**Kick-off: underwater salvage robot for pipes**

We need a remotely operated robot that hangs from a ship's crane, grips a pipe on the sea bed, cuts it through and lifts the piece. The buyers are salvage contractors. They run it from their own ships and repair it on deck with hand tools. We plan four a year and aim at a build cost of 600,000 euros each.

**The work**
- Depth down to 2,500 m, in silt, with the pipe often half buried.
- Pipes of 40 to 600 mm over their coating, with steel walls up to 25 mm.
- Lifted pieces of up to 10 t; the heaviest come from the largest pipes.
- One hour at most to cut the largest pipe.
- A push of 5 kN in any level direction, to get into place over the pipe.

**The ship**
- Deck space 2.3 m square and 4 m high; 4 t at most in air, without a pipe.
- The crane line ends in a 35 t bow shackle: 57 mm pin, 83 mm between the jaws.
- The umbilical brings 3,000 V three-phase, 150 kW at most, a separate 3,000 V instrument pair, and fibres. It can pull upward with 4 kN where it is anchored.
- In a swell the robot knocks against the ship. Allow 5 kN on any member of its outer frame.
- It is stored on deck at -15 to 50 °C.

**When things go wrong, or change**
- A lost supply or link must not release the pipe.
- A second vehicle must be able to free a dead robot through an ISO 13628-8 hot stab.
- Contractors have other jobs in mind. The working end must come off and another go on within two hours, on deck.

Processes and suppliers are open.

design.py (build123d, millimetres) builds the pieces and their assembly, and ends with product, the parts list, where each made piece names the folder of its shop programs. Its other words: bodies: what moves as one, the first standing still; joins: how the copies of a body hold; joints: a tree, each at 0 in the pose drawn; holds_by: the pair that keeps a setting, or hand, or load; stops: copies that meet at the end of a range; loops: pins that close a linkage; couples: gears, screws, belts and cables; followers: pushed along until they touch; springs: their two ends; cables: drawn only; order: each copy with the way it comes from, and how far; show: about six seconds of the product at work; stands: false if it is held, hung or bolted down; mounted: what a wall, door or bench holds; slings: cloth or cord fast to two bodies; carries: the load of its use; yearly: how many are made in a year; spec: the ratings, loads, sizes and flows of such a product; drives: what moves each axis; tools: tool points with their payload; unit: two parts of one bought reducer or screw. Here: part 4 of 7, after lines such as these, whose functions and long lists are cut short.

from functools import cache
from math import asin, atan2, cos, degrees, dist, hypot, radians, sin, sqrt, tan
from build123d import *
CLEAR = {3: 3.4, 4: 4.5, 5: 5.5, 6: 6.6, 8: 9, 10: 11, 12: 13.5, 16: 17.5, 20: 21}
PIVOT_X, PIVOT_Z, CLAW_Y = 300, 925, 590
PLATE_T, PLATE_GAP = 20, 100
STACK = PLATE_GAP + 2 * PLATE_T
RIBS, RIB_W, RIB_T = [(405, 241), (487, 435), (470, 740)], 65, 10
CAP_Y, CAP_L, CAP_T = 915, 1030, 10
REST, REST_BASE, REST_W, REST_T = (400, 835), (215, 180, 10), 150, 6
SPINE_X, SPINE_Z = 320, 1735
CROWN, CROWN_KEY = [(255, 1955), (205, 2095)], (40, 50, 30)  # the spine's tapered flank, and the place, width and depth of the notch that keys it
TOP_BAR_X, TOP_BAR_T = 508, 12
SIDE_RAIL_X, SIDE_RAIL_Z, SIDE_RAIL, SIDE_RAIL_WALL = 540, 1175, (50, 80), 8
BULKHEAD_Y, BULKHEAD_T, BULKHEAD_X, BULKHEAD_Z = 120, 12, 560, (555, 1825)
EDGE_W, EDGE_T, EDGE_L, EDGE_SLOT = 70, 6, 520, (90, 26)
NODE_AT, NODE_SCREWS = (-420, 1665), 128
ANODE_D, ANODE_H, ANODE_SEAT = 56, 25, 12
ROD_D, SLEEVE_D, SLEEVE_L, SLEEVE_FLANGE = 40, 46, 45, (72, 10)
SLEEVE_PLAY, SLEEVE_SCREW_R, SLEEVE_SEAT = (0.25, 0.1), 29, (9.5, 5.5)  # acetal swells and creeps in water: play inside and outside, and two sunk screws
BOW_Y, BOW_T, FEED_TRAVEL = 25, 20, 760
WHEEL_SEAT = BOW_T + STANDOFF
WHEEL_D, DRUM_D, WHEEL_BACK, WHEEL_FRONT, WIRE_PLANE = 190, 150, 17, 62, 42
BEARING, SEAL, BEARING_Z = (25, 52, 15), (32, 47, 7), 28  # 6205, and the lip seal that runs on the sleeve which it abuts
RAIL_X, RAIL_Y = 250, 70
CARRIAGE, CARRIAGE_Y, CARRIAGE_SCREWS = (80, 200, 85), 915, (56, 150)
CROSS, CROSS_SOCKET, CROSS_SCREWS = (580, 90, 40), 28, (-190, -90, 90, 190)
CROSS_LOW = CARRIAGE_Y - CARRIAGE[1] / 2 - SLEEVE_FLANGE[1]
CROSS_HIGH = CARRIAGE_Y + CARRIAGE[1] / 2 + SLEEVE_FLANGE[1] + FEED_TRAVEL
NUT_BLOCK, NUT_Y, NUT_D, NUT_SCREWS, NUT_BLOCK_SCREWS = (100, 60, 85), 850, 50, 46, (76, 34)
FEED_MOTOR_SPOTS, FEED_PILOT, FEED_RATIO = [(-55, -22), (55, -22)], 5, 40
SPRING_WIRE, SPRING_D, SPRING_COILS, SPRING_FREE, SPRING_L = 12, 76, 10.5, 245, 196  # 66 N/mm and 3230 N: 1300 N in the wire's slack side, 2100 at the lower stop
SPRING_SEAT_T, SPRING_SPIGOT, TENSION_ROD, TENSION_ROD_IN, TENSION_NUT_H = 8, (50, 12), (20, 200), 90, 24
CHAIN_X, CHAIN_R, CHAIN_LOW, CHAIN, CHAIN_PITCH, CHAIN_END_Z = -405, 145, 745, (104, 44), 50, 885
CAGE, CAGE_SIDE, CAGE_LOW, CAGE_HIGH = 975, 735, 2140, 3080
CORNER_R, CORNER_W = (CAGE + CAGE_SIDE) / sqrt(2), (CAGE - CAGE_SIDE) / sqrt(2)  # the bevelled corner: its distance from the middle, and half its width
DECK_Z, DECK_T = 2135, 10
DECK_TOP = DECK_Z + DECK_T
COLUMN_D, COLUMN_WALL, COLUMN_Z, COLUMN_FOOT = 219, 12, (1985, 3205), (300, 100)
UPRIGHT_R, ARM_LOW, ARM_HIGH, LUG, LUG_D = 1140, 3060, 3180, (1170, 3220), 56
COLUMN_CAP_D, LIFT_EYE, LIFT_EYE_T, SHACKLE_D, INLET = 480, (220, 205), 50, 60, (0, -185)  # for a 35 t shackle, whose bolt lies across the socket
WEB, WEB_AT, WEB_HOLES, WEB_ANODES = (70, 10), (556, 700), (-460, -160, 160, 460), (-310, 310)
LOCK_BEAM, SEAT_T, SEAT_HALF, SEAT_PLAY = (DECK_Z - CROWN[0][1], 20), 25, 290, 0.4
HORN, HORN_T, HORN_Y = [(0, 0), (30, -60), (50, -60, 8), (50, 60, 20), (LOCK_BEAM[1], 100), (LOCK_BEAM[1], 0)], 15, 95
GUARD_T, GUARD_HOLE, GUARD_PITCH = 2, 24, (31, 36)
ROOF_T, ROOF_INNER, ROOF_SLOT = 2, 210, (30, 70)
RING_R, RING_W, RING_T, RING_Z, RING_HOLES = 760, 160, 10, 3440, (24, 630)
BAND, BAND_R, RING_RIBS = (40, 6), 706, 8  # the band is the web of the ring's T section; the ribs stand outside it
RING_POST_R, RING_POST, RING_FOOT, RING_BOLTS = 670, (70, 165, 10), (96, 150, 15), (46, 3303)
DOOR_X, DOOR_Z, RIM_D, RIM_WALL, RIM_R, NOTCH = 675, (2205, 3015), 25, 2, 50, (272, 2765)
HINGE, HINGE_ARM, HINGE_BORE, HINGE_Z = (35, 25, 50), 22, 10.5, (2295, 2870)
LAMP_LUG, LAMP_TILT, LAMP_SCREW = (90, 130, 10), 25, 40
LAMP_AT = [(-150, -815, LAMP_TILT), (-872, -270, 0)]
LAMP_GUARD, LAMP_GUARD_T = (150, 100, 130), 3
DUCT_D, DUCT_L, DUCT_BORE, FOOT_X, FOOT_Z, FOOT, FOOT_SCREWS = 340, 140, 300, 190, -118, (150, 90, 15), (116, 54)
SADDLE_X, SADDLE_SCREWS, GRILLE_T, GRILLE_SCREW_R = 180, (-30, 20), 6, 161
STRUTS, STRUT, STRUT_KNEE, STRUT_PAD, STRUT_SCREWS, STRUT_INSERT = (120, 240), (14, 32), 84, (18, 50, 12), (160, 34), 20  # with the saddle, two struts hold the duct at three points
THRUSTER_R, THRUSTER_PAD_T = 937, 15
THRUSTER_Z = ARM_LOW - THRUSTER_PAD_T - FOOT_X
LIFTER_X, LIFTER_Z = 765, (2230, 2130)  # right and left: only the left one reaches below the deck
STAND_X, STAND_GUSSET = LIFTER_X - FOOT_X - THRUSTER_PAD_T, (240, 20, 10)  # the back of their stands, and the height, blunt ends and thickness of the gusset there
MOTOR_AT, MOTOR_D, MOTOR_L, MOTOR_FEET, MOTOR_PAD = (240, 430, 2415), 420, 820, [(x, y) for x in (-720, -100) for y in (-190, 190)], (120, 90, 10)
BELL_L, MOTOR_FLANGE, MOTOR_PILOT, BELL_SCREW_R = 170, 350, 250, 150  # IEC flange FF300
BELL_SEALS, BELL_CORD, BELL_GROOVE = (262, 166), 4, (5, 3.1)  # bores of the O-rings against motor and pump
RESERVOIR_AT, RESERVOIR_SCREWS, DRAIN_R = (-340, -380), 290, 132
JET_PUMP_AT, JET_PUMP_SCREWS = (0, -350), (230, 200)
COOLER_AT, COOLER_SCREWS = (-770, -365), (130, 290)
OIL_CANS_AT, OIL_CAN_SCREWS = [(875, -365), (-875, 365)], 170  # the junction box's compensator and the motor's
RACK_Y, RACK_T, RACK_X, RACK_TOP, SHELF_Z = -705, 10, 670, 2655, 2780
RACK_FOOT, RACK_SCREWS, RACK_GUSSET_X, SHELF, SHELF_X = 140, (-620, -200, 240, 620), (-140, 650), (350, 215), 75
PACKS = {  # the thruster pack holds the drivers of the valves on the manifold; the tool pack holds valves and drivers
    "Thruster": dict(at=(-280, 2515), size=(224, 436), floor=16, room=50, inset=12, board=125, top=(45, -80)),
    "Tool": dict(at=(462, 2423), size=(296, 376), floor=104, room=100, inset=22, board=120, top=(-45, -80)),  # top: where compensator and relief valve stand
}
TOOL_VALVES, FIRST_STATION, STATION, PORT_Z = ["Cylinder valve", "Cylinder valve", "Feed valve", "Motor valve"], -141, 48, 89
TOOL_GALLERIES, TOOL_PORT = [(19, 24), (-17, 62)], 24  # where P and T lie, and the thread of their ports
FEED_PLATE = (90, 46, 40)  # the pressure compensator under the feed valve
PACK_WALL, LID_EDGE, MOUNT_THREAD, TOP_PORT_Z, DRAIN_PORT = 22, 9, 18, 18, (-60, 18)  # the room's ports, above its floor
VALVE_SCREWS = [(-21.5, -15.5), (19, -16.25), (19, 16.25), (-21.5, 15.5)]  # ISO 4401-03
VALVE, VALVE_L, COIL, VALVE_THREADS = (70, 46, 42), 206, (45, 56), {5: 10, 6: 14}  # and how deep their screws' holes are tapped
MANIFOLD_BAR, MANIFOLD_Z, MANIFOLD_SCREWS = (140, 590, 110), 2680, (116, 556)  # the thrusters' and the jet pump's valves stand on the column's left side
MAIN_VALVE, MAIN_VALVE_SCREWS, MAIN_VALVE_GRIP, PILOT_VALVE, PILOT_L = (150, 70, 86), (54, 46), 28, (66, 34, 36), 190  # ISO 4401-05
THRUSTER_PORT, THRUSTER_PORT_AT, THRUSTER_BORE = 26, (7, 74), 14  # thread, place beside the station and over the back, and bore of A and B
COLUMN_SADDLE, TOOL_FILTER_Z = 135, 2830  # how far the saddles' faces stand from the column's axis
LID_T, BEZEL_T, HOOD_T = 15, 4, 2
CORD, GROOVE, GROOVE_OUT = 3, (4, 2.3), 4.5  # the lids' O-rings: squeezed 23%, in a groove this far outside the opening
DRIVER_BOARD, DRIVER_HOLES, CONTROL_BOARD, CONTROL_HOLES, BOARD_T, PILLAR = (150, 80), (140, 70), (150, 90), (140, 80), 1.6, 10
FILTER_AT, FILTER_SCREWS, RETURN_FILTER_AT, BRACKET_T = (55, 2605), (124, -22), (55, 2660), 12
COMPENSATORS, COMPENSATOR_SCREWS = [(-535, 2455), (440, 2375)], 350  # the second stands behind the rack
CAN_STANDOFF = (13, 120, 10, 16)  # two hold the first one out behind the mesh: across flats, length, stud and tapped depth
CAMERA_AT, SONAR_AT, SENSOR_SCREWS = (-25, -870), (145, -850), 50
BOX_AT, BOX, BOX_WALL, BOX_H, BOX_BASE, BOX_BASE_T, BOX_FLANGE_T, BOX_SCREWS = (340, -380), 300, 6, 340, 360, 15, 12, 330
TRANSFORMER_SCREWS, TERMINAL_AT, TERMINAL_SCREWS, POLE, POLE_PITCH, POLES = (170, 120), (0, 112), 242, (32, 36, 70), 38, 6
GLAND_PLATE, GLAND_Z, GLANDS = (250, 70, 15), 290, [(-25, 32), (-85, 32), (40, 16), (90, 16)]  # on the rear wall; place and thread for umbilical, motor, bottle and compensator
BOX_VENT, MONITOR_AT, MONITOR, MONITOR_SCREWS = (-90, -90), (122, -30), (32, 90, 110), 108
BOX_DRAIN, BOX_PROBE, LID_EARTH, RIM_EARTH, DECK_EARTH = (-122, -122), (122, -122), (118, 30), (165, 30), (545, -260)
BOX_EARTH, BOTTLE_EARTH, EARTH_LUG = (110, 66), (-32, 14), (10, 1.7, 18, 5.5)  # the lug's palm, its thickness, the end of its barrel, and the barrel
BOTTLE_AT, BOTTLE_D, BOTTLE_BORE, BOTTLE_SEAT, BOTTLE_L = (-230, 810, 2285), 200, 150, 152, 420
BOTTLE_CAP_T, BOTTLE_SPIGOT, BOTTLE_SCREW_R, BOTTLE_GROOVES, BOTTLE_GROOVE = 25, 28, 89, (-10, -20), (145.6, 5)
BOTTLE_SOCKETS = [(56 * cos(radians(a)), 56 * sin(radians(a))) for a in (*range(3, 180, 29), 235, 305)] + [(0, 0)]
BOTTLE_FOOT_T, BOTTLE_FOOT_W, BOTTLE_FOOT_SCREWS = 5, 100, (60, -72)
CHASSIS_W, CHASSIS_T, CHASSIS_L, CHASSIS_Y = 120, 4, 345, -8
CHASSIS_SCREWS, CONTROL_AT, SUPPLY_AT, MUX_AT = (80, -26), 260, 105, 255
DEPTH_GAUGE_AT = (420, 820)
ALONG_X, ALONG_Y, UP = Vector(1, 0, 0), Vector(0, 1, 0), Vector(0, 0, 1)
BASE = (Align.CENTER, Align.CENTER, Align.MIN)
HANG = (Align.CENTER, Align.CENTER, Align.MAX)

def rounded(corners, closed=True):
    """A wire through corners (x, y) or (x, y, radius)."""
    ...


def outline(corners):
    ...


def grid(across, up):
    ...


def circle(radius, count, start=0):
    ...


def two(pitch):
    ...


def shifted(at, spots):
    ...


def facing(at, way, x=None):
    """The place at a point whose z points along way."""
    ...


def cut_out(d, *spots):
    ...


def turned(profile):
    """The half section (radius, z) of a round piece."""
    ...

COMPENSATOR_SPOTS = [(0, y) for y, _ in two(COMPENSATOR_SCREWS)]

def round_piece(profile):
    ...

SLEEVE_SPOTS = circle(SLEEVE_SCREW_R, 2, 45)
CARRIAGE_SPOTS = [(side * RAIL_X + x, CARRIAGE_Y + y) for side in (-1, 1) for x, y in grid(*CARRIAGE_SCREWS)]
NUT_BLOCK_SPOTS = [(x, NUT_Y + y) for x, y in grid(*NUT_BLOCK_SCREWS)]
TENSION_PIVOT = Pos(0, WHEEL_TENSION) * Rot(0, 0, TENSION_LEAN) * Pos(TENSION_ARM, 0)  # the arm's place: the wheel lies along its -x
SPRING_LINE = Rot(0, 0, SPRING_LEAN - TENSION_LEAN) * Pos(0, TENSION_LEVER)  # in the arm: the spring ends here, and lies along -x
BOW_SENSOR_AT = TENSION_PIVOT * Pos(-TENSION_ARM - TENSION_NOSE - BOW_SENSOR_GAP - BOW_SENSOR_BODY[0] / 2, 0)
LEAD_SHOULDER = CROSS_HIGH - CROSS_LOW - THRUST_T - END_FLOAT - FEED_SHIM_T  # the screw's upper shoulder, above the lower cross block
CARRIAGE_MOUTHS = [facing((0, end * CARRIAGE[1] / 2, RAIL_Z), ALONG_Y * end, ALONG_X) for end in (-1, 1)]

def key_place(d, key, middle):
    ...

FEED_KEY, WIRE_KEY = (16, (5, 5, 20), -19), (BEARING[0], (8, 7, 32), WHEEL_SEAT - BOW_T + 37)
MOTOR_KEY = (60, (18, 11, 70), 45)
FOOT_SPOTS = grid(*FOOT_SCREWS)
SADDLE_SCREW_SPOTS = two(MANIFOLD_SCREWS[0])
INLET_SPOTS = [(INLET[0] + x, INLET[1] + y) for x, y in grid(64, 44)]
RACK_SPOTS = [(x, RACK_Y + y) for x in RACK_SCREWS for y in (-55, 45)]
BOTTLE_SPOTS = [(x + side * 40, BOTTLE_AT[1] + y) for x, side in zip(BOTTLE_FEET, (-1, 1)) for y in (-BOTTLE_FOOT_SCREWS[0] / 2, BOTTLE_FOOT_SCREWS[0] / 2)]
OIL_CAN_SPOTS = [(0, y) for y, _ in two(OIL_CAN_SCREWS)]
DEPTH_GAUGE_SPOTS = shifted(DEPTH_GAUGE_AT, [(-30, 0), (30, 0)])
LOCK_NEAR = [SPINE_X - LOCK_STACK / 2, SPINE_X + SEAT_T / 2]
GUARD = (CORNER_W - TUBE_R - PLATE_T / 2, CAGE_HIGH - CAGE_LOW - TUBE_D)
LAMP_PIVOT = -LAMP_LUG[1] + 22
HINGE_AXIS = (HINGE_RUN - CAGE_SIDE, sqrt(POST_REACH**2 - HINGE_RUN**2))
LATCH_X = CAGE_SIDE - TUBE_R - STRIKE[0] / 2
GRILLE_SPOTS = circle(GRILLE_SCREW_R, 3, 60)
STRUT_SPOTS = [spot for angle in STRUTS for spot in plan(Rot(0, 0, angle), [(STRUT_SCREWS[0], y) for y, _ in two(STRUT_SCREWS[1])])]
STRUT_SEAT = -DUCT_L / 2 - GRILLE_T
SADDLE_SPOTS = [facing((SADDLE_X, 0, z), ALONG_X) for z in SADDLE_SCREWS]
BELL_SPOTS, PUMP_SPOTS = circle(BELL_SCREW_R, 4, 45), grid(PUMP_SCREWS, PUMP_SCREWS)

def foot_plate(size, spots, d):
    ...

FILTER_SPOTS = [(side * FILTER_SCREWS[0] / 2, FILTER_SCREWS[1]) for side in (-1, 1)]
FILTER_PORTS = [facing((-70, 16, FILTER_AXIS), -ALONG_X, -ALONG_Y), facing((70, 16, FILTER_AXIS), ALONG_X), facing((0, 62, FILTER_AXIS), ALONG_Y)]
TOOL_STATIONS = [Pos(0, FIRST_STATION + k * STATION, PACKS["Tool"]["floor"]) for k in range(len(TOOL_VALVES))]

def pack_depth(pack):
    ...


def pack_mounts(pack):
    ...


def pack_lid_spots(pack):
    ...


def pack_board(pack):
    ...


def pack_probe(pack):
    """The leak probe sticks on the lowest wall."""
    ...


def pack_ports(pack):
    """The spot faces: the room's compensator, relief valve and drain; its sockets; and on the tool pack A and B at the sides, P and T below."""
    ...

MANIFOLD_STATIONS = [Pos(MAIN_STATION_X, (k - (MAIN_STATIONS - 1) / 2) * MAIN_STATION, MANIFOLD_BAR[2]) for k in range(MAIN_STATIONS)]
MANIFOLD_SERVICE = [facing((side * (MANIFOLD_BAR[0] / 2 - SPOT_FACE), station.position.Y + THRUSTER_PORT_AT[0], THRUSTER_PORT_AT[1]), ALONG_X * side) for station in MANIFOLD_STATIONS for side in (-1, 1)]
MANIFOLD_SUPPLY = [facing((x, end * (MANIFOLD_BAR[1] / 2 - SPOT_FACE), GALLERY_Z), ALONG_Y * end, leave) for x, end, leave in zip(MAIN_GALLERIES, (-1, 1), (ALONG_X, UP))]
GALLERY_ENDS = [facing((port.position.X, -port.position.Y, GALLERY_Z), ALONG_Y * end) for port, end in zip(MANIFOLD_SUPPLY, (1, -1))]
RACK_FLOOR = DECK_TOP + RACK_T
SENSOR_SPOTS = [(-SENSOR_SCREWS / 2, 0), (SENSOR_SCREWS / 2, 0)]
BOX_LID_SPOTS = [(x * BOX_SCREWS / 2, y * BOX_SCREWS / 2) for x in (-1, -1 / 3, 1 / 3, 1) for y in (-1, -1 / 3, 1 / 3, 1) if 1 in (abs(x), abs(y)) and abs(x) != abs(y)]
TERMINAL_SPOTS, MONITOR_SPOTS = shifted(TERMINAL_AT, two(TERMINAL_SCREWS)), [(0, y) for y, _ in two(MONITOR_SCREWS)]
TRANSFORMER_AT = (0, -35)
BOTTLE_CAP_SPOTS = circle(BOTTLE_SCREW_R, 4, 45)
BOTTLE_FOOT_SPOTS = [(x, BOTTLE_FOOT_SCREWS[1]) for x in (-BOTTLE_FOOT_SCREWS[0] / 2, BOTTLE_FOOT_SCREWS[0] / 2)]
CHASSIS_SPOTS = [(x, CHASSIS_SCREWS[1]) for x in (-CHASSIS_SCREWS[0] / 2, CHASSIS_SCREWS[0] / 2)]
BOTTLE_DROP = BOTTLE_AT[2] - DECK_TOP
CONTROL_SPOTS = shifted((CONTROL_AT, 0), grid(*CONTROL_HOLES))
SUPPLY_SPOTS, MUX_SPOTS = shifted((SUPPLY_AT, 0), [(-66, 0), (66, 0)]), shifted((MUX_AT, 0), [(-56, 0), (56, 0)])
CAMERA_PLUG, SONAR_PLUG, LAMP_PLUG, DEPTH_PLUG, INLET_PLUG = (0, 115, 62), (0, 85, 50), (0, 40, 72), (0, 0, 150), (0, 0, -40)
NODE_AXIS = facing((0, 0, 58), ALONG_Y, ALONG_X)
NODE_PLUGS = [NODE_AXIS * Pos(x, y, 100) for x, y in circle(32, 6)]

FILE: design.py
def make_head_node():
    """A small bottle that puts the head's sensors and cameras on one cable"""
    with BuildPart() as node:
        extrude(foot_plate((NODE_SCREWS + 22, 60), two(NODE_SCREWS), 8), 10)
        Box(60, 60, 30, align=BASE)
        with Locations(NODE_AXIS):
            Cylinder(50, 150)
        with Locations(*NODE_PLUGS):
            Cylinder(9, 28, align=HANG)
    return node.part


def make_depth_gauge():
    with BuildPart() as gauge:
        extrude(foot_plate((84, 44), [(-30, 0), (30, 0)], 8), 10)
        revolve(turned([(0, 5), (20, 5), (20, 125), (10, 125), (10, DEPTH_PLUG[2]), (0, DEPTH_PLUG[2])]), Axis.Z)
    return gauge.part


def make_umbilical_socket():
    with BuildPart() as socket:
        extrude(foot_plate((88, 68), grid(64, 44), 8), 10)
        revolve(turned([(0, INLET_PLUG[2]), (22, INLET_PLUG[2]), (22, 0), (27, 10), (27, 85), (20, 85), (20, 55), (0, 55)]), Axis.Z)
    return socket.part


# ======================================================================== Standard parts
CAP_HEADS = {3: (5.5, 2.5), 4: (7, 3), 5: (8.5, 4), 6: (10, 5), 8: (13, 6), 10: (16, 8), 12: (18, 10), 16: (24, 14)}  # ISO 4762: head, key
HEX_HEADS = {6: (10, 4, 7), 10: (16, 6.4, 11.4), 12: (18, 7.5, 14.4), 16: (24, 10, 19.6), 20: (30, 12.5, TENSION_NUT_H)}  # across flats, bolt head, lock nut


def hex_prism(across_flats, start, end, mode=Mode.ADD):
    corners = circle(across_flats / sqrt(3), 6)
    extrude(Pos(0, 0, start) * outline(corners), end - start, dir=UP, mode=mode)


@cache
def make_cap_screw(d, length):
    head, key = CAP_HEADS[d]
    with BuildPart() as screw:
        revolve(turned([(0, -length), (d / 2 - 0.4, -length), (d / 2, 0.4 - length), (d / 2, 0), (head / 2, 0), (head / 2, 0.9 * d), (head / 2 - 0.1 * d, d), (0, d)]), Axis.Z)
        hex_prism(key, 0.45 * d, d, Mode.SUBTRACT)
    return screw.part


@cache
def make_hex_bolt(d, length):
    with BuildPart() as bolt:
        revolve(turned([(0, -length), (d / 2 - 0.6, -length), (d / 2, 0.6 - length), (d / 2, 0), (0, 0)]), Axis.Z)
        hex_prism(HEX_HEADS[d][0], 0, HEX_HEADS[d][1])
    return bolt.part


def make_countersunk_screw():
    with BuildPart() as screw:
        revolve(turned([(0, -35), (3.2, -35), (4, -34.2), (4, -4.96), (8.96, 0), (0, 0)]), Axis.Z)
        hex_prism(5, -3.5, 0, Mode.SUBTRACT)
    return screw.part


@cache
def make_lock_nut(d):
    flats, _, high = HEX_HEADS[d]
    with BuildPart() as nut:
        hex_prism(flats, 0, 0.74 * high)
        Cylinder(0.46 * flats, high, align=BASE)
        Hole(d / 2)
    return nut.part


@cache
def make_key(width, high, length):
    with BuildPart() as key:
        with BuildSketch():
            SlotOverall(length, width)
        extrude(amount=high)
    return key.part


def ring(bore, outside, high):
    return round_piece([(bore / 2, 0), (outside / 2, 0), (outside / 2, high), (bore / 2, high)])


def make_inner_ring():
    return ring(BEARING[0], 33.6, BEARING[2])


def make_outer_ring():
    return ring(34.1, BEARING[1], BEARING[2])


def make_shaft_seal():
    r, h, w = SEAL[0] / 2, (SEAL[1] - SEAL[0]) / 2, SEAL[2]
    case = [(0.93, 0), (1, 0.1), (1, 0.9), (0.93, 1), (0.76, 1), (0.72, 0.95), (0.72, 0.28)]
    lip = [(0.3, 0.28), (0.25, 0.42), (0.3, 0.56), (0.3, 0.76), (0.36, 0.8), (0.36, 0.88), (0.3, 0.95), (0.23, 0.95), (0, 0.72), (0.205, 0.28), (0.22, 0)]
    return round_piece([(r + a * h, b * w) for a, b in case] + [(r + a * w, b * w) for a, b in lip])


def make_o_ring(bore, cord):
    with BuildPart() as seal:
        Torus((bore + cord) / 2, cord / 2)
    return seal.part


def make_anode():
    return round_piece([(CLEAR[8] / 2, 0), (ANODE_D / 2, 0), (ANODE_D / 2, ANODE_H - 6), (ANODE_D / 2 - 6, ANODE_H), (13, ANODE_H), (11, ANODE_SEAT), (CLEAR[8] / 2, ANODE_SEAT)])


def make_earth_lug():
    palm, thick, end, barrel = EARTH_LUG
    with BuildPart() as lug:
        with BuildSketch():
            Circle(palm / 2)
            Rectangle(palm / 2, palm, align=(Align.MIN, Align.CENTER))
            cut_out(6.4, (0, 0))
        extrude(amount=thick)
        with BuildSketch(Plane.YZ.offset(palm / 2)), Locations((0, thick / 2)):
            RectangleRounded(palm, thick, 0.3)
        with BuildSketch(Plane.YZ.offset(palm)), Locations((0, barrel / 2)):
            RectangleRounded(barrel, barrel, barrel / 2 - 0.02)
        loft()
        with Locations(facing((end, 0, barrel / 2), ALONG_X)):
            Cylinder(barrel / 2, end - palm, align=HANG)
            Hole(1.9, end - palm)
    return lug.part


def make_grease_nipple():
    with BuildPart() as nipple:
        Cylinder(4, 5.5, align=HANG)
        chamfer(nipple.edges().group_by(Axis.Z)[0], 0.6)
        with BuildSketch():
            RegularPolygon(4.5, 6, major_radius=False, rotation=30)
        extrude(amount=3)
        revolve(turned([(0, 3), (3, 3), (2.45, 4.4), (2.45, 5.8), (3.25, 6.8), (3.25, 7.9), (1.6, 10.5), (0, 10.5)]), Axis.Z)
        with Locations((0, 0, 10.5)):
            Cylinder(1, 1, mode=Mode.SUBTRACT)
            with Locations((0, 0, -0.9)):
                Sphere(0.9)
        with Locations((0, 0, -5.5)):
            Cylinder(1.25, 8.5, align=BASE, mode=Mode.SUBTRACT)
    return nipple.part


def make_pillar():
    with BuildPart() as pillar:
        Cylinder(0.59 * 5.5, PILLAR, align=BASE)
        chamfer(pillar.edges().filter_by(GeomType.CIRCLE), 0.44)
        with BuildSketch():
            RegularPolygon(2.75, 6, major_radius=False, rotation=30)
        extrude(amount=PILLAR, mode=Mode.INTERSECT)
        with Locations((0, 0, PILLAR)):
            Cylinder(1.5, 6, align=HANG, mode=Mode.SUBTRACT)
        Cylinder(1.175, 0.75, align=HANG)
        with Locations((0, 0, -0.75)):
            Cylinder(1.5, 5.25, align=HANG)
        chamfer(pillar.edges().group_by(Axis.Z)[0], 0.3)
    return pillar.part


def make_can_standoff():
    flats, length, stud, depth = CAN_STANDOFF
    with BuildPart() as standoff:
        hex_prism(flats, 0, length)
        Cylinder(4, stud, align=HANG)
        chamfer(standoff.edges().group_by(Axis.Z)[0], 0.6)
        with Locations((0, 0, length)):
            Hole(4, depth)
    return standoff.part


FITTING_L = 42


def screwed_fitting(thread, flats, bore, length=FITTING_L):
    """A hose end, connector, valve or gland."""
    with BuildPart() as fitting:
        Cylinder(thread / 2, 12, align=HANG)
        Cylinder(flats * 0.45, length, align=BASE)
        Cylinder(flats * 0.49, 2, align=BASE)
        hex_prism(flats, 2, 16)
        if bore:
            Hole(bore / 2)
    return fitting.part


def screw_plug(thread, length, head, key):
    r, h = thread / 2, head[0] / 2
    with BuildPart() as plug:
        revolve(turned([(0, -length), (r - 0.8, -length), (r, 0.8 - length), (r, 0), (h, 0), (h, head[1]), (0, head[1])]), Axis.Z)
        hex_prism(key, head[1] - 7, head[1], Mode.SUBTRACT)
    return plug.part


def make_drain_plug():
    return screw_plug(16, 12, (21, 3), 8)


def make_gallery_plug():
    return screw_plug(TOOL_PORT, 12, (29, 5), 12)


def make_relief_valve():
    return screwed_fitting(16, 22, 0, 26)


def make_thruster_fitting():
    return screwed_fitting(THRUSTER_PORT, 32, 16)


def make_service_fitting():
    return screwed_fitting(16, 22, 9)


ELBOWS = {24: (30, 22, 17, 20, (48, 0, 42)), 36: (46, 36, 30, 30, (64, 0, 52))}  # by thread: hexagon, tube, bore, bend and mouth


def make_elbow(thread):
    """A swept elbow on a swivel nut; the hose leaves along x."""
    flats, tube, bore, radius, (x, _, z) = ELBOWS[thread]
    path = Rot(90, 0, 0) * rounded([(0, 8), (0, z, radius), (x, z)], closed=False)
    with BuildPart() as elbow:
        Cylinder(thread / 2, 12, align=HANG)
        Cylinder(flats * 0.49, 2, align=BASE)
        hex_prism(flats, 2, 16)
        sweep(Face(Wire.make_circle(tube / 2, Plane.XY.offset(8))), path)
        with Locations(facing((x, 0, z), ALONG_X)):
            Cylinder(0.75 * tube, 26, align=HANG)
        sweep(Face(Wire.make_circle(bore / 2, Plane.XY.offset(8))), path, mode=Mode.SUBTRACT)
        with Locations((0, 0, 8)):
            Cylinder(bore / 2, 20, align=HANG, mode=Mode.SUBTRACT)
    return elbow.part


def make_connector():
    return screwed_fitting(16, 21, 0)


def make_power_gland():
    return screwed_fitting(32, 41, 0)


# ======================================================================== Where each copy stands, in the order of assembly
# Screws are of class A4-70 unless another is named. Every screw goes in with threadlocker, and every bolt that has a nut takes a lock nut. The earth lugs' screws go in dry, on spots that are left bare of paint and anodising.
PLACES, BODIES, JOINS, SCREWS = {}, {"frame": []}, [], {}
HERE = Location()


def turn(place, way):
    """A direction of that place, in the product's coordinates."""
    return [round(v, 4) + 0 for v in (place * Pos(Vector(way))).position - place.position]


def copies(name, places, body="frame"):
    listed = PLACES.setdefault(name, [])
    names = [f"{name}-{len(listed) + k + 1}" for k in range(len(places))]
    listed += places
    BODIES.setdefault(body, []).extend(names)
    return names


def moves(path):
    return [[round(v, 2) + 0 for v in leg] for leg in path]


def fit(steps, name, places, way=UP, travel=150, body="frame", singly=False, via=()):
    """Places copies, and puts them on from `way`, a direction of their own; via leads on from there to the outside."""
    names, ways = copies(name, places, body), {}
    for k, (copy, place) in enumerate(zip(names, places)):
        ways.setdefault((*turn(place, way), k * singly), []).append(copy)
    for key, put in ways.items():
        way_in = {"path": moves([Vector(key[:3]) * travel, *via])} if via else {"from": list(key[:3]), "travel": travel}
        steps.append({"put": put, **(way_in if steps else {})})
    return names


def screw(steps, size, places, body="frame", head="Cap screw", via=(), grade=""):
    name = f"{head} M{size[0]}x{size[1]}"
    SCREWS[name] = f"{'ISO4762' if head == 'Cap screw' else 'ISO4017'} M{size[0]}x{size[1]}{grade}"
    return fit(steps, name, places, UP, size[1] + 5, body, via=via)


def nut(steps, d, places, body="frame", travel=30):
    SCREWS[f"Lock nut M{d}"] = f"ISO7040 M{d}"
    return fit(steps, f"Lock nut M{d}", places, UP, travel, body)


def bring(steps, name, inner, *path):
    """Puts on what was built aside; path leads from its place outward."""
    steps.append({"group": name, "steps": inner})
    steps.append({"put": [f"@{name}"], "path": moves(path)} if path else {"put": [f"@{name}"]})


def unit(steps, names, *path):
    """The parts of one bought unit go in together."""
    steps.append({"put": names, "path": moves(path)} if steps else {"put": names})


def join(kind, some, others):
    JOINS.extend([a, b, kind] for a in some for b in others)


def pair(kind, some, others):
    JOINS.extend([a, b, kind] for a, b in zip(some, others))


def spread(place, spots, z=0, flip=False):
    return [place * Pos(x, y, z) * Rot(180 * flip, 0, 0) for x, y in spots]


def move(place, way, length):
    return Vector(*turn(place, way)) * length


def point(place, at=(0, 0, 0)):
    return [round(v, 2) for v in (place * Pos(Vector(at))).position]


QUARTERS = [Rot(0, 0, 90 * k) for k in range(4)]
UPRIGHT = Rot(90, 0, 0)  # stands a flat piece up: its y along z, its z toward the viewer
ACROSS = facing((0, 0, 0), ALONG_X, ALONG_Y)  # the same across the product: its x along y, its z along x
DIAGONALS = [quarter * Rot(0, 0, -45) for quarter in QUARTERS]  # x outward, from the front right corner on
OUTWARD = [quarter * Rot(0, 0, 180) for quarter in QUARTERS]  # y outward, from the front on
LIFT, ORDER = UP * 30, []

# ---- Platform weldment: fillet welds, painted afterwards
column = fit(ORDER, "Column", [HERE])
deck = fit(ORDER, "Deck", [Pos(0, 0, DECK_Z)], -UP, 200)
saddles = [(1, MANIFOLD_Z + z) for z, _ in two(MANIFOLD_SCREWS[1])] + [(3, TOOL_FILTER_Z)]
join("weld", fit(ORDER, "Column saddle", [QUARTERS[k] * Pos(0, 0, z) for k, z in saddles], ALONG_Y, 60), column)
corner_plates = fit(ORDER, "Corner plate", [d * UPRIGHT * Pos(0, 0, -PLATE_T / 2) for d in DIAGONALS], ALONG_X, 1200)
join("weld", corner_plates, column + deck)
join("weld", column, deck)
join("weld", fit(ORDER, "Column foot", [Pos(0, 0, COLUMN_Z[0] - PLATE_T)], -UP), column + corner_plates)
bars = {}
for name, near, quarters in (("Inner coupling beam", LOCK_NEAR[0], (1, 3)), ("Outer coupling beam", LOCK_NEAR[1], (1, 3)), ("Inner web", WEB_AT[0], range(4)), ("Outer web", WEB_AT[1], (0, 2))):
    for k in quarters:
        bars[name, k] = fit(ORDER, name, [OUTWARD[k] * Pos(0, near, DECK_Z)], -UP, 320)
        join("weld", bars[name, k], deck + [corner_plates[k], corner_plates[k - 1]])

for k, hand in ((1, 1), (3, -1)):
    beams = [bars[f"{name} coupling beam", k] for name in ("Inner", "Outer")]
    join("weld", fit(ORDER, "Spine seat", [Pos(hand * SPINE_X - SEAT_T / 2, 0, 0) * ACROSS], -ALONG_Y, 320), beams[0] + beams[1])
    for beam, out in zip(beams, (-hand, hand)):
        join("weld", fit(ORDER, "Guide horn", [Pos(hand * SPINE_X + out * SEAT_T / 2, y, CROWN[0][1]) * Rot(0, 0, 90 - 90 * out) * UPRIGHT for y in (-HORN_Y, HORN_Y)], -ALONG_Y, 220), beam)
posts = []
for k, quarter in enumerate(QUARTERS):
    side = []
    rails = fit(side, "Long rail", [quarter * Pos(0, -CAGE, z) * ACROSS for z in (CAGE_LOW, CAGE_HIGH)])
    side_posts = [fit(side, "Post", [quarter * Pos(hand * CAGE_SIDE, -CAGE, 0)], ALONG_X * hand)[0] for hand in (-1, 1)]
    join("weld", side_posts, rails)
    for post, corner, hand in zip(side_posts, (k - 1, k), (1, -1)):
        stubs = fit(side, "Short rail", [DIAGONALS[corner] * facing((CORNER_R, 0, z), ALONG_Y * hand, ALONG_X) for z in (CAGE_LOW, CAGE_HIGH)], -UP)
        guard = fit(side, "Corner guard", [DIAGONALS[corner] * Pos(CORNER_R - GUARD_T / 2, hand * (PLATE_T + GUARD[0]) / 2, (CAGE_LOW + CAGE_HIGH) / 2) * ACROSS])
        join("weld", stubs + guard, [post, corner_plates[corner]])
    bring(ORDER, f"cage side {k + 1}", side, move(quarter, -ALONG_Y, 400))
    join("weld", rails[:1], deck)
    roof = fit(ORDER, "Roof sheet", [OUTWARD[k] * Pos(0, 0, CAGE_HIGH - ROOF_T / 2)], UP, 300)
    join("weld", roof, [rails[1], corner_plates[k], corner_plates[k - 1]])
    posts.append(side_posts)
column_cap = fit(ORDER, "Column cap", [Pos(0, 0, COLUMN_Z[1])])
lift_eye = fit(ORDER, "Lift eye", [Pos(-LIFT_EYE_T / 2, 0, COLUMN_Z[1] + PLATE_T) * ACROSS], ALONG_Y)
join("weld", column_cap, column + lift_eye + fit(ORDER, "Socket guard", [Pos(0, 0, COLUMN_Z[1] + PLATE_T)], UP, 220))
for d, plate in zip(DIAGONALS, corner_plates):
    join("weld", fit(ORDER, "Lug doubler", [d * facing((LUG[0], side * PLATE_T / 2, LUG[1]), ALONG_Y * side) for side in (-1, 1)], UP, 60), [plate])
SWEEP = (1, -1, 1, -1)  # each level thruster blows toward its side of the cage
THRUSTERS = [d * facing((THRUSTER_R, -hand * FOOT_Z, THRUSTER_Z), ALONG_Y * hand, UP) for d, hand in zip(DIAGONALS, SWEEP)]
THRUSTERS += [quarter * facing((LIFTER_X, 0, z), -UP, -ALONG_X) for quarter, z in zip(QUARTERS[::2], LIFTER_Z)]
FEET = [place * facing((FOOT_X, 0, FOOT_Z), ALONG_X, ALONG_Y) for place in THRUSTERS]
WAYS_OUT = [(Vector(0, -point(place)[1] / 3, 0), ALONG_X * (900 if point(place)[0] > 0 else -900)) for place in THRUSTERS[:4]]
for foot, way, plate in zip(FEET, WAYS_OUT, corner_plates):
    join("weld", fit(ORDER, "Thruster pad", [foot], -UP, 400, via=way), [plate])
stands = fit(ORDER, "Thruster stand", [quarter * Pos(STAND_X, 0, DECK_TOP) * ACROSS for quarter in QUARTERS[::2]], ALONG_Y, 60)
stand_gussets = fit(ORDER, "Stand gusset", [side * Pos(-STAND_X, STAND_GUSSET[2] / 2, DECK_TOP) * UPRIGHT for side in OUTWARD[::2]], ALONG_Y, 300)
join("weld", stands + stand_gussets, deck)
pair("weld", stand_gussets, stands)
RING_FEET = [d * Pos(RING_POST_R, 0, 0) * ACROSS for d in DIAGONALS]
pair("weld", fit(ORDER, "Ring foot", RING_FEET, ALONG_Y), corner_plates)
LAMP_LUGS = [Pos(x, y, DECK_Z) * ACROSS for x, y, _ in LAMP_AT]
join("weld", fit(ORDER, "Lamp lug", LAMP_LUGS, -ALONG_Y), deck)
DOORS = [quarter * Pos(0, -CAGE, 0) * UPRIGHT for quarter in QUARTERS]
RIM_FACE = RIM_D / 2


def hinge_places(door, toward_x, drop):
    way = Vector(toward_x - HINGE_AXIS[0], 0, -HINGE_AXIS[1])
    return [door * facing((HINGE_AXIS[0], z - drop, HINGE_AXIS[1]), ALONG_Y, way) for z in HINGE_Z]


for door, (hinge_post, latch_post) in zip(DOORS, posts):
    join("weld", fit(ORDER, "Hinge block", hinge_places(door, -CAGE_SIDE, HINGE[2]), -ALONG_X, 60), [hinge_post])
    join("weld", fit(ORDER, "Door strike", [door * Pos(LATCH_X, 0, RIM_FACE)], UP, 60), [latch_post])

# ---- Top ring, bolted on
ring_steps = []
band = fit(ring_steps, "Ring band", [Pos(0, 0, RING_Z) * Rot(0, 0, 110)])
segments = fit(ring_steps, "Ring segment", [quarter * Rot(0, 0, -90) * Pos(0, 0, RING_Z) for quarter in QUARTERS], singly=True)
join("weld", segments, band)
pair("weld", segments, segments[1:] + segments[:1])
pair("weld", fit(ring_steps, "Ring post", [foot * Pos(0, 0, RING_FOOT[2]) for foot in RING_FEET], -ALONG_Y), segments)
ring_ribs = fit(ring_steps, "Ring rib", [Rot(0, 0, 360 * k / RING_RIBS - 90) * Pos(BAND_R, BAND[1] / 2, RING_Z) * UPRIGHT for k in range(RING_RIBS)], -ALONG_Y)
pair("weld", ring_ribs, [segment for segment in segments for _ in range(RING_RIBS // len(segments))])
join("weld", ring_ribs, band)
bring(ORDER, "top ring", ring_steps, UP * 200)
screw(ORDER, (12, 25), [place for foot in RING_FEET for place in spread(foot, [(x, RING_BOLTS[1]) for x in (-RING_BOLTS[0] / 2, RING_BOLTS[0] / 2)], RING_FOOT[2] + RING_POST[2])], head="Hex bolt")
fit(ORDER, "Umbilical socket", [Pos(*INLET, COLUMN_Z[1] + PLATE_T)])
screw(ORDER, (8, 25), spread(HERE, INLET_SPOTS, COLUMN_Z[1] + PLATE_T + 10))

# ---- Thrusters
PROPELLERS = [f"{name} propeller" for name in ("front right", "rear right", "rear left", "front left", "right upright", "left upright")]


def thruster(k, *path, via=()):
    place, steps = THRUSTERS[k], []
    unit(steps, copies("Thruster drive", [place]) + copies("Propeller", [place], PROPELLERS[k]))
    fit(steps, "Inlet grille", [place * Pos(0, 0, -DUCT_L / 2 - GRILLE_T)], -ALONG_X, 250)
    fit(steps, "Thruster duct", [place], UP, 160)
    fit(steps, "Outlet grille", [place * Pos(0, 0, DUCT_L / 2)], UP, 30)
    screw(steps, (6, 35), spread(place, STRUT_SPOTS, STRUT_SEAT - STRUT_PAD[2], flip=True))
    screw(steps, (8, 20), [place * spot for spot in SADDLE_SPOTS])
    screw(steps, (5, 16), spread(place, GRILLE_SPOTS, DUCT_L / 2 + GRILLE_T) + spread(place, GRILLE_SPOTS, -DUCT_L / 2 - GRILLE_T, flip=True))
    bring(ORDER, f"thruster {k + 1}", steps, *path)
    screw(ORDER, (12, 30), spread(FEET[k], FOOT_SPOTS, -FOOT[2], flip=True), via=via)


for k, way in enumerate(WAYS_OUT):
    thruster(k, -UP * 120, *way, via=(-UP * 400, *way))

# ---- Power unit
MOTOR = facing(MOTOR_AT, ALONG_X, ALONG_Y)
PUMP = MOTOR * Pos(0, 0, BELL_L)
MOTOR_SPOTS = shifted(MOTOR_AT, MOTOR_FEET)
fit(ORDER, "Motor pad", spread(HERE, MOTOR_SPOTS, DECK_TOP), UP, 30)
power_unit = []
unit(power_unit, copies("Main motor", [MOTOR]) + copies("Main motor shaft", [MOTOR], "pump drive"))
fit(power_unit, "Key 18x11x70", [MOTOR * key_place(*MOTOR_KEY)], UP, 30, "pump drive")
fit(power_unit, "Shaft coupling", [MOTOR], UP, 100, "pump drive")
bell = []
fit(bell, "Bell housing", [MOTOR])
fit(bell, "Motor O-ring", [MOTOR * Pos(0, 0, BELL_GROOVE[1] / 2)], -UP, 20)
fit(bell, "Pump O-ring", [PUMP * Pos(0, 0, -BELL_GROOVE[1] / 2)], UP, 20)
bring(power_unit, "bell housing", bell, ALONG_X * 200)
screw(power_unit, (16, 45), spread(MOTOR, BELL_SPOTS, 20))
bring(ORDER, "main motor", power_unit, LIFT, ALONG_Y * 900)
screw(ORDER, (16, 65), spread(HERE, MOTOR_SPOTS, DECK_TOP + MOTOR_PAD[2] + 20), head="Hex bolt")
nut(ORDER, 16, spread(HERE, MOTOR_SPOTS, DECK_Z, flip=True))
unit(ORDER, copies("Pump", [PUMP]) + copies("Pump shaft", [PUMP], "pump drive"), ALONG_X * 750)
for side, spots in ((-1, PUMP_SPOTS[:2]), (1, PUMP_SPOTS[2:])):
    screw(ORDER, (20, 55), spread(PUMP, spots, 24), head="Hex bolt", via=(ALONG_Y * 90 * side, UP * 170, ALONG_X * 700))

# ---- Valve rack with its two packs, filters and sensors
RACK = Pos(0, RACK_Y, 0) * UPRIGHT
rack = []
rack_foot = fit(rack, "Rack foot", [Pos(0, 0, DECK_TOP)])
rack_plate = fit(rack, "Rack plate", [RACK], ALONG_Y)
join("weld", fit(rack, "Rack gusset", [Pos(x, RACK_Y, RACK_FLOOR) * ACROSS for x in RACK_GUSSET_X], ALONG_X), rack_foot + rack_plate)
join("weld", rack_plate, rack_foot + fit(rack, "Rack shelf", [Pos(0, 0, SHELF_Z)]))
PACK_PLACES = {pack: RACK * Pos(*PACKS[pack]["at"], RACK_T) for pack in PACKS}
bring(ORDER, "valve rack", rack, LIFT, -ALONG_Y * 500)
screw(ORDER, (10, 20), spread(HERE, RACK_SPOTS[::2], RACK_FLOOR), via=(LIFT, -ALONG_Y * 400))
screw(ORDER, (10, 20), spread(HERE, RACK_SPOTS[1::2], RACK_FLOOR), via=(LIFT, ALONG_Y * 200, ALONG_X * 1800))
for pack, place in PACK_PLACES.items():
    steps, ports = [], {kind: [place * port for port in group] for kind, group in pack_ports(pack).items()}
    housing = fit(steps, f"{pack} pack housing", [place])
    if pack == "Tool":
        for station, kind in zip(TOOL_STATIONS, TOOL_VALVES):
            raised = FEED_PLATE[2] * (kind == "Feed valve")
            if raised:
                fit(steps, "Feed compensator", [place * station], UP, 110)
            fit(steps, kind, [place * station * Pos(0, 0, raised)], UP, 110)
            screw(steps, (5, 50 + raised), spread(place * station, VALVE_SCREWS, raised + VALVE[2]))
        fit(steps, "Service fitting", ports["service"], UP, 30)
        fit(steps, "Supply fitting", ports["supply"], UP, 30)
    join("glue", fit(steps, "Leak probe", [place * pack_probe(pack)], UP, 10, via=(-ALONG_Y * 40,)), housing)
    board = place * pack_board(pack)
    fit(steps, "Pillar", spread(board, grid(*DRIVER_HOLES)), UP, 110)
    fit(steps, "Driver board", [board * Pos(0, 0, PILLAR)], UP, 110)
    screw(steps, (3, 6), spread(board, grid(*DRIVER_HOLES), PILLAR + BOARD_T))
    fit(steps, "Connector", ports["sockets"], UP, 30)
    for name, port in zip(("Service fitting", "Relief valve", "Drain plug"), ports["room"]):
        fit(steps, name, [port], UP, 30)
    for layer, z in (("O-ring", -GROOVE[1] / 2), ("lid", 0), ("bezel", LID_T)):
        fit(steps, f"{pack} pack {layer}", [place * Pos(0, 0, pack_depth(pack) + z)], UP, 30)
    front, top = pack_depth(pack) + LID_T + BEZEL_T, PACKS[pack]["size"][1] / 2 - LID_EDGE
    if pack == "Tool":
        fit(steps, "Tool pack hood", [place * facing((0, top, front), ALONG_X, ALONG_Y)], ALONG_Y, 50)
    screw(steps, (6, 30), [place * Pos(x, y, front + HOOD_T * (pack == "Tool" and y == top)) for x, y in pack_lid_spots(pack)])
    bring(ORDER, f"{pack.lower()} pack", steps, -ALONG_Y * 400)
    screw(ORDER, (10, 25), spread(place, pack_mounts(pack), -RACK_T, flip=True), via=(ALONG_Y * 300, ALONG_X * 1600))
FILTERS = [RACK * Pos(*FILTER_AT, RACK_T), RACK * Pos(*RETURN_FILTER_AT) * Rot(0, 180, 0)]
CANS = [RACK * Pos(*COMPENSATORS[0], RACK_T + CAN_STANDOFF[1]), RACK * Pos(*COMPENSATORS[1]) * Rot(0, 180, 0)]
steps = []
fit(steps, "Pressure filter", FILTERS[:1])
fit(steps, "Main fitting", [FILTERS[0] * FILTER_PORTS[0]], UP, 30)
bring(ORDER, "pressure filter", steps, -ALONG_Y * 330)
fit(ORDER, "Can standoff", spread(CANS[0], COMPENSATOR_SPOTS, -CAN_STANDOFF[1]), UP, 330)
fit(ORDER, "Compensator", CANS[:1], UP, 330)
screw(ORDER, (8, 20), spread(FILTERS[0], FILTER_SPOTS, BRACKET_T) + spread(CANS[0], COMPENSATOR_SPOTS, BRACKET_T))
fit(ORDER, "Return filter", FILTERS[1:], UP, 200, via=(-UP * 100, ALONG_X * 1100))
fit(ORDER, "Compensator", CANS[1:], UP, 200, via=(ALONG_X * 700,))
screw(ORDER, (8, 20), spread(FILTERS[1], FILTER_SPOTS, BRACKET_T) + spread(CANS[1], COMPENSATOR_SPOTS, BRACKET_T), via=(ALONG_Y * 200, ALONG_X * 1200))
CAMERA, SONAR = (Pos(*at, SHELF_Z + RACK_T) for at in (CAMERA_AT, SONAR_AT))
fit(ORDER, "Camera", [CAMERA], -ALONG_Y, 300)
fit(ORDER, "Sonar", [SONAR], -ALONG_Y, 300)
screw(ORDER, (8, 20), [spot for place in (CAMERA, SONAR) for spot in spread(place, SENSOR_SPOTS, -RACK_T, flip=True)])

# ---- Jet pump, reservoir, thruster manifold, tool filter, junction box, cooler and compensators
JET_PUMP, RESERVOIR, JUNCTION, DEPTH_GAUGE = (Pos(*at, DECK_TOP) for at in (JET_PUMP_AT, RESERVOIR_AT, BOX_AT, DEPTH_GAUGE_AT))
unit(ORDER, copies("Jet pump", [JET_PUMP]), LIFT, ALONG_X * 1200)
screw(ORDER, (10, 25), spread(JET_PUMP, grid(*JET_PUMP_SCREWS), 15), via=(UP * 300, ALONG_X * 1300))
unit(ORDER, copies("Reservoir", [RESERVOIR]), LIFT, ALONG_Y * 90, -ALONG_X * 900)
screw(ORDER, (10, 25), spread(RESERVOIR, grid(RESERVOIR_SCREWS, RESERVOIR_SCREWS), 15), via=(UP * 650, ALONG_Y * 380, -ALONG_X * 900))
THRUSTER_MANIFOLD, TOOL_FILTER = facing((-COLUMN_SADDLE, 0, MANIFOLD_Z), -ALONG_X, -ALONG_Y), facing((COLUMN_SADDLE, 0, TOOL_FILTER_Z), ALONG_X, ALONG_Y)
MAIN_VALVES, steps = [THRUSTER_MANIFOLD * station for station in MANIFOLD_STATIONS], []
fit(steps, "Thruster manifold", [THRUSTER_MANIFOLD])
fit(steps, "Gallery plug", [THRUSTER_MANIFOLD * port for port in GALLERY_ENDS], UP, 30)
fit(steps, "Thruster valve", MAIN_VALVES, UP, 30)
screw(steps, (6, 40), [spot for valve in MAIN_VALVES for spot in spread(valve, grid(*MAIN_VALVE_SCREWS), MAIN_VALVE_GRIP)])
fit(steps, "Thruster fitting", [THRUSTER_MANIFOLD * port for port in MANIFOLD_SERVICE], UP, 30)
bring(ORDER, "thruster manifold", steps, -ALONG_X * 60, LIFT, -ALONG_X * 1000)
screw(ORDER, (10, 130), spread(THRUSTER_MANIFOLD, grid(*MANIFOLD_SCREWS), MANIFOLD_BAR[2]), via=(UP * 7, -ALONG_X * 850))
for port, way in zip(MANIFOLD_SUPPLY, ((-ALONG_X * 300, UP * 200), (-ALONG_X * 300, -UP * 40))):
    fit(ORDER, "Main fitting", [THRUSTER_MANIFOLD * port], UP, 14, via=(*way, -ALONG_X * 700))
unit(ORDER, copies("Tool filter", [TOOL_FILTER]), ALONG_X * 1000)
screw(ORDER, (10, 30), spread(TOOL_FILTER, SADDLE_SCREW_SPOTS, BRACKET_T), via=(ALONG_X * 1000,))
box = []
box_base = fit(box, "Box base", [JUNCTION])
box_wall = fit(box, "Box wall", [JUNCTION * Pos(0, 0, BOX_BASE_T + BOX_H / 2)])
BOX_TOP = BOX_BASE_T + BOX_H + BOX_FLANGE_T
join("weld", box_wall, box_base + fit(box, "Box flange", [JUNCTION * Pos(0, 0, BOX_TOP - BOX_FLANGE_T)]))
GLAND_FACE = JUNCTION * facing((0, BOX / 2, GLAND_Z), ALONG_Y, -ALONG_X)
join("weld", fit(box, "Gland plate", [GLAND_FACE], UP, 60), box_wall)
fit(box, "Drain plug", spread(JUNCTION, [BOX_DRAIN], flip=True), UP, 30)
join("glue", fit(box, "Leak probe", [JUNCTION * Pos(*BOX_PROBE, BOX_BASE_T)], UP, 380), box_base)
fit(box, "Transformer", [JUNCTION * Pos(*TRANSFORMER_AT, BOX_BASE_T)], UP, 380)
fit(box, "Terminal block", [JUNCTION * Pos(*TERMINAL_AT, BOX_BASE_T)], UP, 380)
fit(box, "Winding monitor", [JUNCTION * Pos(*MONITOR_AT, BOX_BASE_T)], UP, 380)
screw(box, (6, 12), spread(JUNCTION, shifted(TRANSFORMER_AT, grid(*TRANSFORMER_SCREWS)) + TERMINAL_SPOTS + shifted(MONITOR_AT, MONITOR_SPOTS), BOX_BASE_T + 4))
EARTH_LUGS = {}


def earth_lug(steps, name, place, travel=30, length=10, via=()):
    EARTH_LUGS[name] = place * facing((EARTH_LUG[2], 0, EARTH_LUG[3] / 2), ALONG_X)
    fit(steps, "Earth lug", [place], UP, travel, via=via)
    screw(steps, (6, length), [place * Pos(0, 0, EARTH_LUG[1])], via=via)


earth_lug(box, "base", JUNCTION * Pos(*BOX_EARTH, BOX_BASE_T) * Rot(0, 0, 180), 380)
BOX_PORTS = spread(GLAND_FACE, [(-x, 0) for x, _ in GLANDS], GLAND_PLATE[2])
for name, ports in (("Power gland", BOX_PORTS[:2]), ("Hybrid connector", BOX_PORTS[2:3]), ("Service fitting", BOX_PORTS[3:])):
    fit(box, name, ports, UP, 30)  # their tails are wired now, from above; the lid follows with nothing on it but its earth strap and relief valve
fit(box, "Box O-ring", [JUNCTION * Pos(0, 0, BOX_TOP - GROOVE[1] / 2)])
lid = []
fit(lid, "Box lid", [JUNCTION * Pos(0, 0, BOX_TOP)])
earth_lug(lid, "lid", JUNCTION * facing((*LID_EARTH, BOX_TOP), -UP, ALONG_Y), length=8)
fit(lid, "Relief valve", spread(JUNCTION, [BOX_VENT], BOX_TOP + BOX_FLANGE_T), UP, 30)
bring(box, "box lid", lid, UP * 150)
screw(box, (8, 25), spread(JUNCTION, BOX_LID_SPOTS, BOX_TOP + BOX_FLANGE_T))
bring(ORDER, "junction box", box, LIFT, ALONG_X * 900)
screw(ORDER, (10, 25), spread(JUNCTION, grid(BOX_SCREWS, BOX_SCREWS), BOX_BASE_T))
earth_lug(ORDER, "rim", JUNCTION * Pos(*RIM_EARTH, BOX_BASE_T) * Rot(0, 0, 90), via=(ALONG_X * 600,))
earth_lug(ORDER, "deck", Pos(*DECK_EARTH, DECK_TOP) * Rot(0, 0, -90), via=(UP * 20, ALONG_X * 600))
COOLER, OIL_CANS = Pos(*COOLER_AT, DECK_TOP), spread(HERE, OIL_CANS_AT, DECK_TOP)
unit(ORDER, copies("Oil cooler", [COOLER]), LIFT, -ALONG_X * 400)
for side in (-1, 1):
    screw(ORDER, (10, 20), spread(COOLER, [(x, y) for x, y in grid(*COOLER_SCREWS) if y * side > 0], 10), via=(UP * 50, ALONG_Y * 110 * side, -ALONG_X * 500))
for can, hand in zip(OIL_CANS, (1, -1)):
    unit(ORDER, copies("Large compensator", [can]), LIFT, ALONG_X * 300 * hand)
    screw(ORDER, (10, 20), spread(can, OIL_CAN_SPOTS, 10), via=(UP * 30, ALONG_X * 300 * hand))
thruster(4, UP * 40, ALONG_X * 600)
thruster(5, UP * 135, -ALONG_X * 600)

# ---- Electronics bottle
BOTTLE = facing(BOTTLE_AT, ALONG_X, ALONG_Y)
BOTTLE_CAPS = [BOTTLE * Pos(0, 0, BOTTLE_L), BOTTLE * Rot(0, 180, 0)]
SHELF_PLACE = BOTTLE_CAPS[0] * facing((0, 0, -BOTTLE_SPIGOT), ALONG_X, -UP)
ON_SHELF, UNDER_SHELF = SHELF_PLACE * facing((0, CHASSIS_Y, 0), ALONG_Y, ALONG_X), SHELF_PLACE * facing((0, CHASSIS_Y - CHASSIS_T, 0), -ALONG_Y, ALONG_X)
BOTTLE_PROBE = BOTTLE_CAPS[0] * facing((0, 15 - BOTTLE_BORE / 2, -BOTTLE_SPIGOT), -UP, ALONG_X)
bottle = []
fit(bottle, "Bottle tube", [BOTTLE])
for place, name in zip(BOTTLE_CAPS, ("Connector cap", "Plain cap")):
    steps = []
    cap = fit(steps, name, [place])
    for z in BOTTLE_GROOVES:
        fit(steps, "Bottle O-ring", [place * Pos(0, 0, z)], -UP, 40)
    if name == "Connector cap":
        fit(steps, "Connector", spread(place, BOTTLE_SOCKETS[:-1], BOTTLE_CAP_T), UP, 30)
        fit(steps, "Hybrid connector", spread(place, BOTTLE_SOCKETS[-1:], BOTTLE_CAP_T), UP, 30)
        earth_lug(steps, "bottle", spread(place, [BOTTLE_EARTH], -BOTTLE_SPIGOT, flip=True)[0])
        join("glue", fit(steps, "Leak probe", [BOTTLE_PROBE], UP, 30), cap)
        fit(steps, "Chassis", [SHELF_PLACE], ALONG_X, 30)
        screw(steps, (6, 16), spread(place, CHASSIS_SPOTS, -BOTTLE_SPIGOT - CHASSIS_T, flip=True))
        fit(steps, "Power supply", [ON_SHELF * Pos(SUPPLY_AT, 0)], UP, 100)
        fit(steps, "Multiplexer", [UNDER_SHELF * Pos(MUX_AT, 0)], UP, 100)
        screw(steps, (4, 8), spread(ON_SHELF, SUPPLY_SPOTS, 4) + spread(UNDER_SHELF, MUX_SPOTS, 4))
        fit(steps, "Pillar", spread(ON_SHELF, CONTROL_SPOTS), UP, 30)
        fit(steps, "Control board", [ON_SHELF * Pos(CONTROL_AT, 0, PILLAR)], UP, 100)
        screw(steps, (3, 6), spread(ON_SHELF, CONTROL_SPOTS, PILLAR + BOARD_T))
    else:
        fit(steps, "Relief valve", [place * Pos(0, 0, BOTTLE_CAP_T)], UP, 30)
    bring(bottle, name.lower(), steps, move(place, UP, BOTTLE_L))
    screw(bottle, (6, 40), spread(place, BOTTLE_CAP_SPOTS, BOTTLE_CAP_T))
    fit(bottle, "Bottle foot", [place * facing((0, -BOTTLE_DROP, BOTTLE_CAP_T), -ALONG_X, UP)], ALONG_X, 80)
    screw(bottle, (8, 16), spread(place, BOTTLE_FOOT_SPOTS, BOTTLE_CAP_T + BOTTLE_FOOT_T))
bring(ORDER, "bottle", bottle, LIFT, ALONG_Y * 400)
screw(ORDER, (10, 16), spread(HERE, BOTTLE_SPOTS, DECK_TOP + BOTTLE_FOOT_T), head="Hex bolt", via=(LIFT, ALONG_Y * 300))
unit(ORDER, copies("Depth gauge", [DEPTH_GAUGE]), LIFT, ALONG_Y * 300)
screw(ORDER, (8, 20), spread(HERE, DEPTH_GAUGE_SPOTS, DECK_TOP + 10), via=(LIFT, ALONG_Y * 300))

# ---- Lamps and anodes under the deck
LAMPS = [Pos(x + LAMP_LUG[2] + LAMP_GUARD[0] / 2, y, DECK_Z + LAMP_PIVOT) * Rot(-tilt, 0, 0) * Rot(0, 0, 180) * Pos(0, -40, 0) for x, y, tilt in LAMP_AT]
for k, place in enumerate(LAMPS):
    steps = []
    fit(steps, "Lamp guard", [place])
    fit(steps, "Lamp", [place], -ALONG_Y)
    bring(ORDER, f"lamp {k + 1}", steps, -UP * 300)
    screw(ORDER, (6, 25), [place * facing((LAMP_GUARD[0] / 2 + LAMP_LUG[2], 40, z), ALONG_X) for z in (0, LAMP_SCREW)])


def anodes(steps, places, body="frame"):
    fit(steps, "Anode", places, UP, 40, body)
    screw(steps, (8, 20), [place * Pos(0, 0, ANODE_SEAT) for place in places], body)


anodes(ORDER, [OUTWARD[k] * facing((x, WEB_AT[1] + WEB[1], DECK_Z - WEB[0] / 2), ALONG_Y) for k in (0, 2) for x in WEB_ANODES])

# ---- Head weldment
FRAMES = [Rot(0, 0, a) * Pos(0, -CLAW_Y, PIVOT_Z) * UPRIGHT for a in (0, 180)]  # front and rear
SIDES = QUARTERS[::2]  # right and left
BULKHEAD = Pos(0, BULKHEAD_Y + BULKHEAD_T, 0) * UPRIGHT
CAPS = [frame * facing((0, CAP_Y, 0), ALONG_Y, ALONG_X) for frame in FRAMES]
HEAD = []
bulkhead = fit(HEAD, "Bulkhead", [BULKHEAD])
spines = fit(HEAD, "Spine", [Pos(hand * SPINE_X - PLATE_T / 2, 0, 0) * ACROSS for hand in (1, -1)], ALONG_Y)
side_rails = fit(HEAD, "Side rail", [side * facing((SIDE_RAIL_X, 0, SIDE_RAIL_Z), ALONG_Y, ALONG_X) for side in SIDES], ALONG_X)
top_bars = fit(HEAD, "Top bar", [side * Pos(TOP_BAR_X, 0, 0) * ACROSS for side in SIDES])
EDGE_Y = BULKHEAD_Y + BULKHEAD_T - EDGE_W / 2
lower_strips = fit(HEAD, "Lower edge strip", [facing((hand * BULKHEAD_X, EDGE_Y, SIDE_RAIL_Z - SIDE_RAIL[1] / 2 - EDGE_L / 2), ALONG_X * hand, UP * hand) for hand in (1, -1)])
upper_strips = fit(HEAD, "Upper edge strip", [Pos(0, EDGE_Y + (EDGE_W - BULKHEAD_T) * (side is not SIDES[0]), 0) * side * UPRIGHT for side in SIDES], ALONG_X)
join("weld", bulkhead, spines + side_rails + top_bars + lower_strips + upper_strips)

for frame, cap, name in zip(FRAMES, CAPS, ("Front inner plate", "Rear inner plate")):
    inner = fit(HEAD, name, [frame * Pos(0, 0, -STACK / 2)])
    join("weld", inner, spines + side_rails + top_bars)
    between = fit(HEAD, "Frame rib", [frame * facing((hand * x, y, 0), ALONG_Y, ALONG_X) for x, y in RIBS for hand in (-1, 1)], -ALONG_Y) + fit(HEAD, "Frame cap", [cap], -ALONG_Y)
    outer = fit(HEAD, "Outer face plate", [frame * Pos(0, 0, PLATE_GAP / 2)])
    join("weld", between, inner + outer)
    if frame is FRAMES[0]:
        for hand, rib in zip((-1, 1), between):
            place = frame * facing((hand * RIBS[0][0], RIBS[0][1] + RIB_T * (hand > 0), 0), ALONG_Y * -hand, ALONG_X * hand)
            join("weld", fit(HEAD, "Shoulder rib", [place], ALONG_X), [*inner, rib])
            root = frame * Pos(hand * REST[0], REST[1], STACK / 2)
            arm = root * facing((0, 0, REST_BASE[2]), -ALONG_X, UP)
            base = fit(HEAD, "Rest base", [root])
            cheeks = fit(HEAD, "Rest cheek", [arm * Pos(0, 0, z) for z in (-REST_W / 2, REST_W / 2 - REST_T)], ALONG_X)
            shoe = fit(HEAD, "Rest shoe", [arm], -ALONG_Y)
            join("weld", base, outer + cheeks + shoe)
            join("weld", shoe, cheeks)

# ---- Wire saw, built on the bench
SAW = Pos(0, BOW_Y, 0) * UPRIGHT
WHEEL_BODIES = ["left wheel", "right wheel", "upper wheel", "snub wheel", "tension wheel"]


def guide_bushes(steps, mouths, body="frame"):
    fit(steps, "Guide bush", mouths, UP, 60, body)
    screw(steps, (5, 12), [spot for place in mouths for spot in spread(place, SLEEVE_SPOTS, SLEEVE_FLANGE[1] - SLEEVE_SEAT[1])], body)


saw = []
fit(saw, "Saw bow", [SAW], body="saw")
for hand in (-1, 1):
    place, steps = SAW * Pos(hand * RAIL_X, CARRIAGE_Y), []
    fit(steps, "Carriage block", [place], body="saw")
    guide_bushes(steps, [place * end for end in CARRIAGE_MOUTHS], "saw")
    bring(saw, f"carriage {'left' if hand < 0 else 'right'}", steps, ALONG_Y * 50)
screw(saw, (10, 40), spread(SAW, CARRIAGE_SPOTS, BOW_T), "saw")
fit(saw, "Nut block", [SAW * Pos(0, NUT_Y)], -UP, 50, "saw")
fit(saw, "Countersunk screw", spread(SAW, NUT_BLOCK_SPOTS, BOW_T), UP, 45, "saw")
LEAD_NUT, LEAD_SCREW = Pos(0, RAIL_Y, NUT_Y + NUT_BLOCK[1] / 2), Pos(0, RAIL_Y, CROSS_LOW)
unit(saw, copies("Lead nut", [LEAD_NUT], "saw") + copies("Lead screw", [LEAD_SCREW], "lead screw"), UP * 300)
screw(saw, (6, 25), spread(LEAD_NUT, grid(NUT_SCREWS, NUT_SCREWS), 12), "saw")
fit(saw, "Feed shim", [LEAD_SCREW * Pos(0, 0, LEAD_SHOULDER)], UP, 60, "lead screw")
fit(saw, "Feed rail", [Pos(hand * RAIL_X, RAIL_Y, CROSS_LOW - CROSS_SOCKET) for hand in (-1, 1)], UP, 280)
CROSSES = [Pos(0, RAIL_Y, CROSS_LOW), Pos(0, RAIL_Y, CROSS_HIGH) * Rot(0, 180, 0)]
for place, name in zip(CROSSES, ("lower", "upper")):
    steps = []
    block = fit(steps, "Cross block", [place])
    join("press", fit(steps, "Feed bush", [place], UP, 40), block)
    bring(saw, f"{name} cross block", steps, move(place, -UP, 60))
FEED_MOTOR = Pos(0, RAIL_Y, CROSS_HIGH + CROSS[2])
steps = []
unit(steps, copies("Feed motor", [FEED_MOTOR]) + copies("Feed motor shaft", [FEED_MOTOR], "lead screw"))
fit(steps, "Key 5x5x20", [FEED_MOTOR * key_place(*FEED_KEY)], UP, 20, "lead screw")
bring(saw, "feed motor", steps, UP * 60)
screw(saw, (8, 25), spread(FEED_MOTOR, FEED_MOTOR_SPOTS, 10))
TENSIONER = SAW * TENSION_PIVOT * Pos(0, 0, WHEEL_SEAT)
SPRING_FOOT, SPRING_HEAD = (TENSIONER * SPRING_LINE * facing((x, 0, WIRE_PLANE), ALONG_X) for x in (-SPRING_L, 0))
BOW_SENSOR, ARM_AT = SAW * BOW_SENSOR_AT * Pos(0, 0, BOW_T), SAW * facing((0, CHAIN_END_Z, BOW_T), -ALONG_Y, ALONG_X)
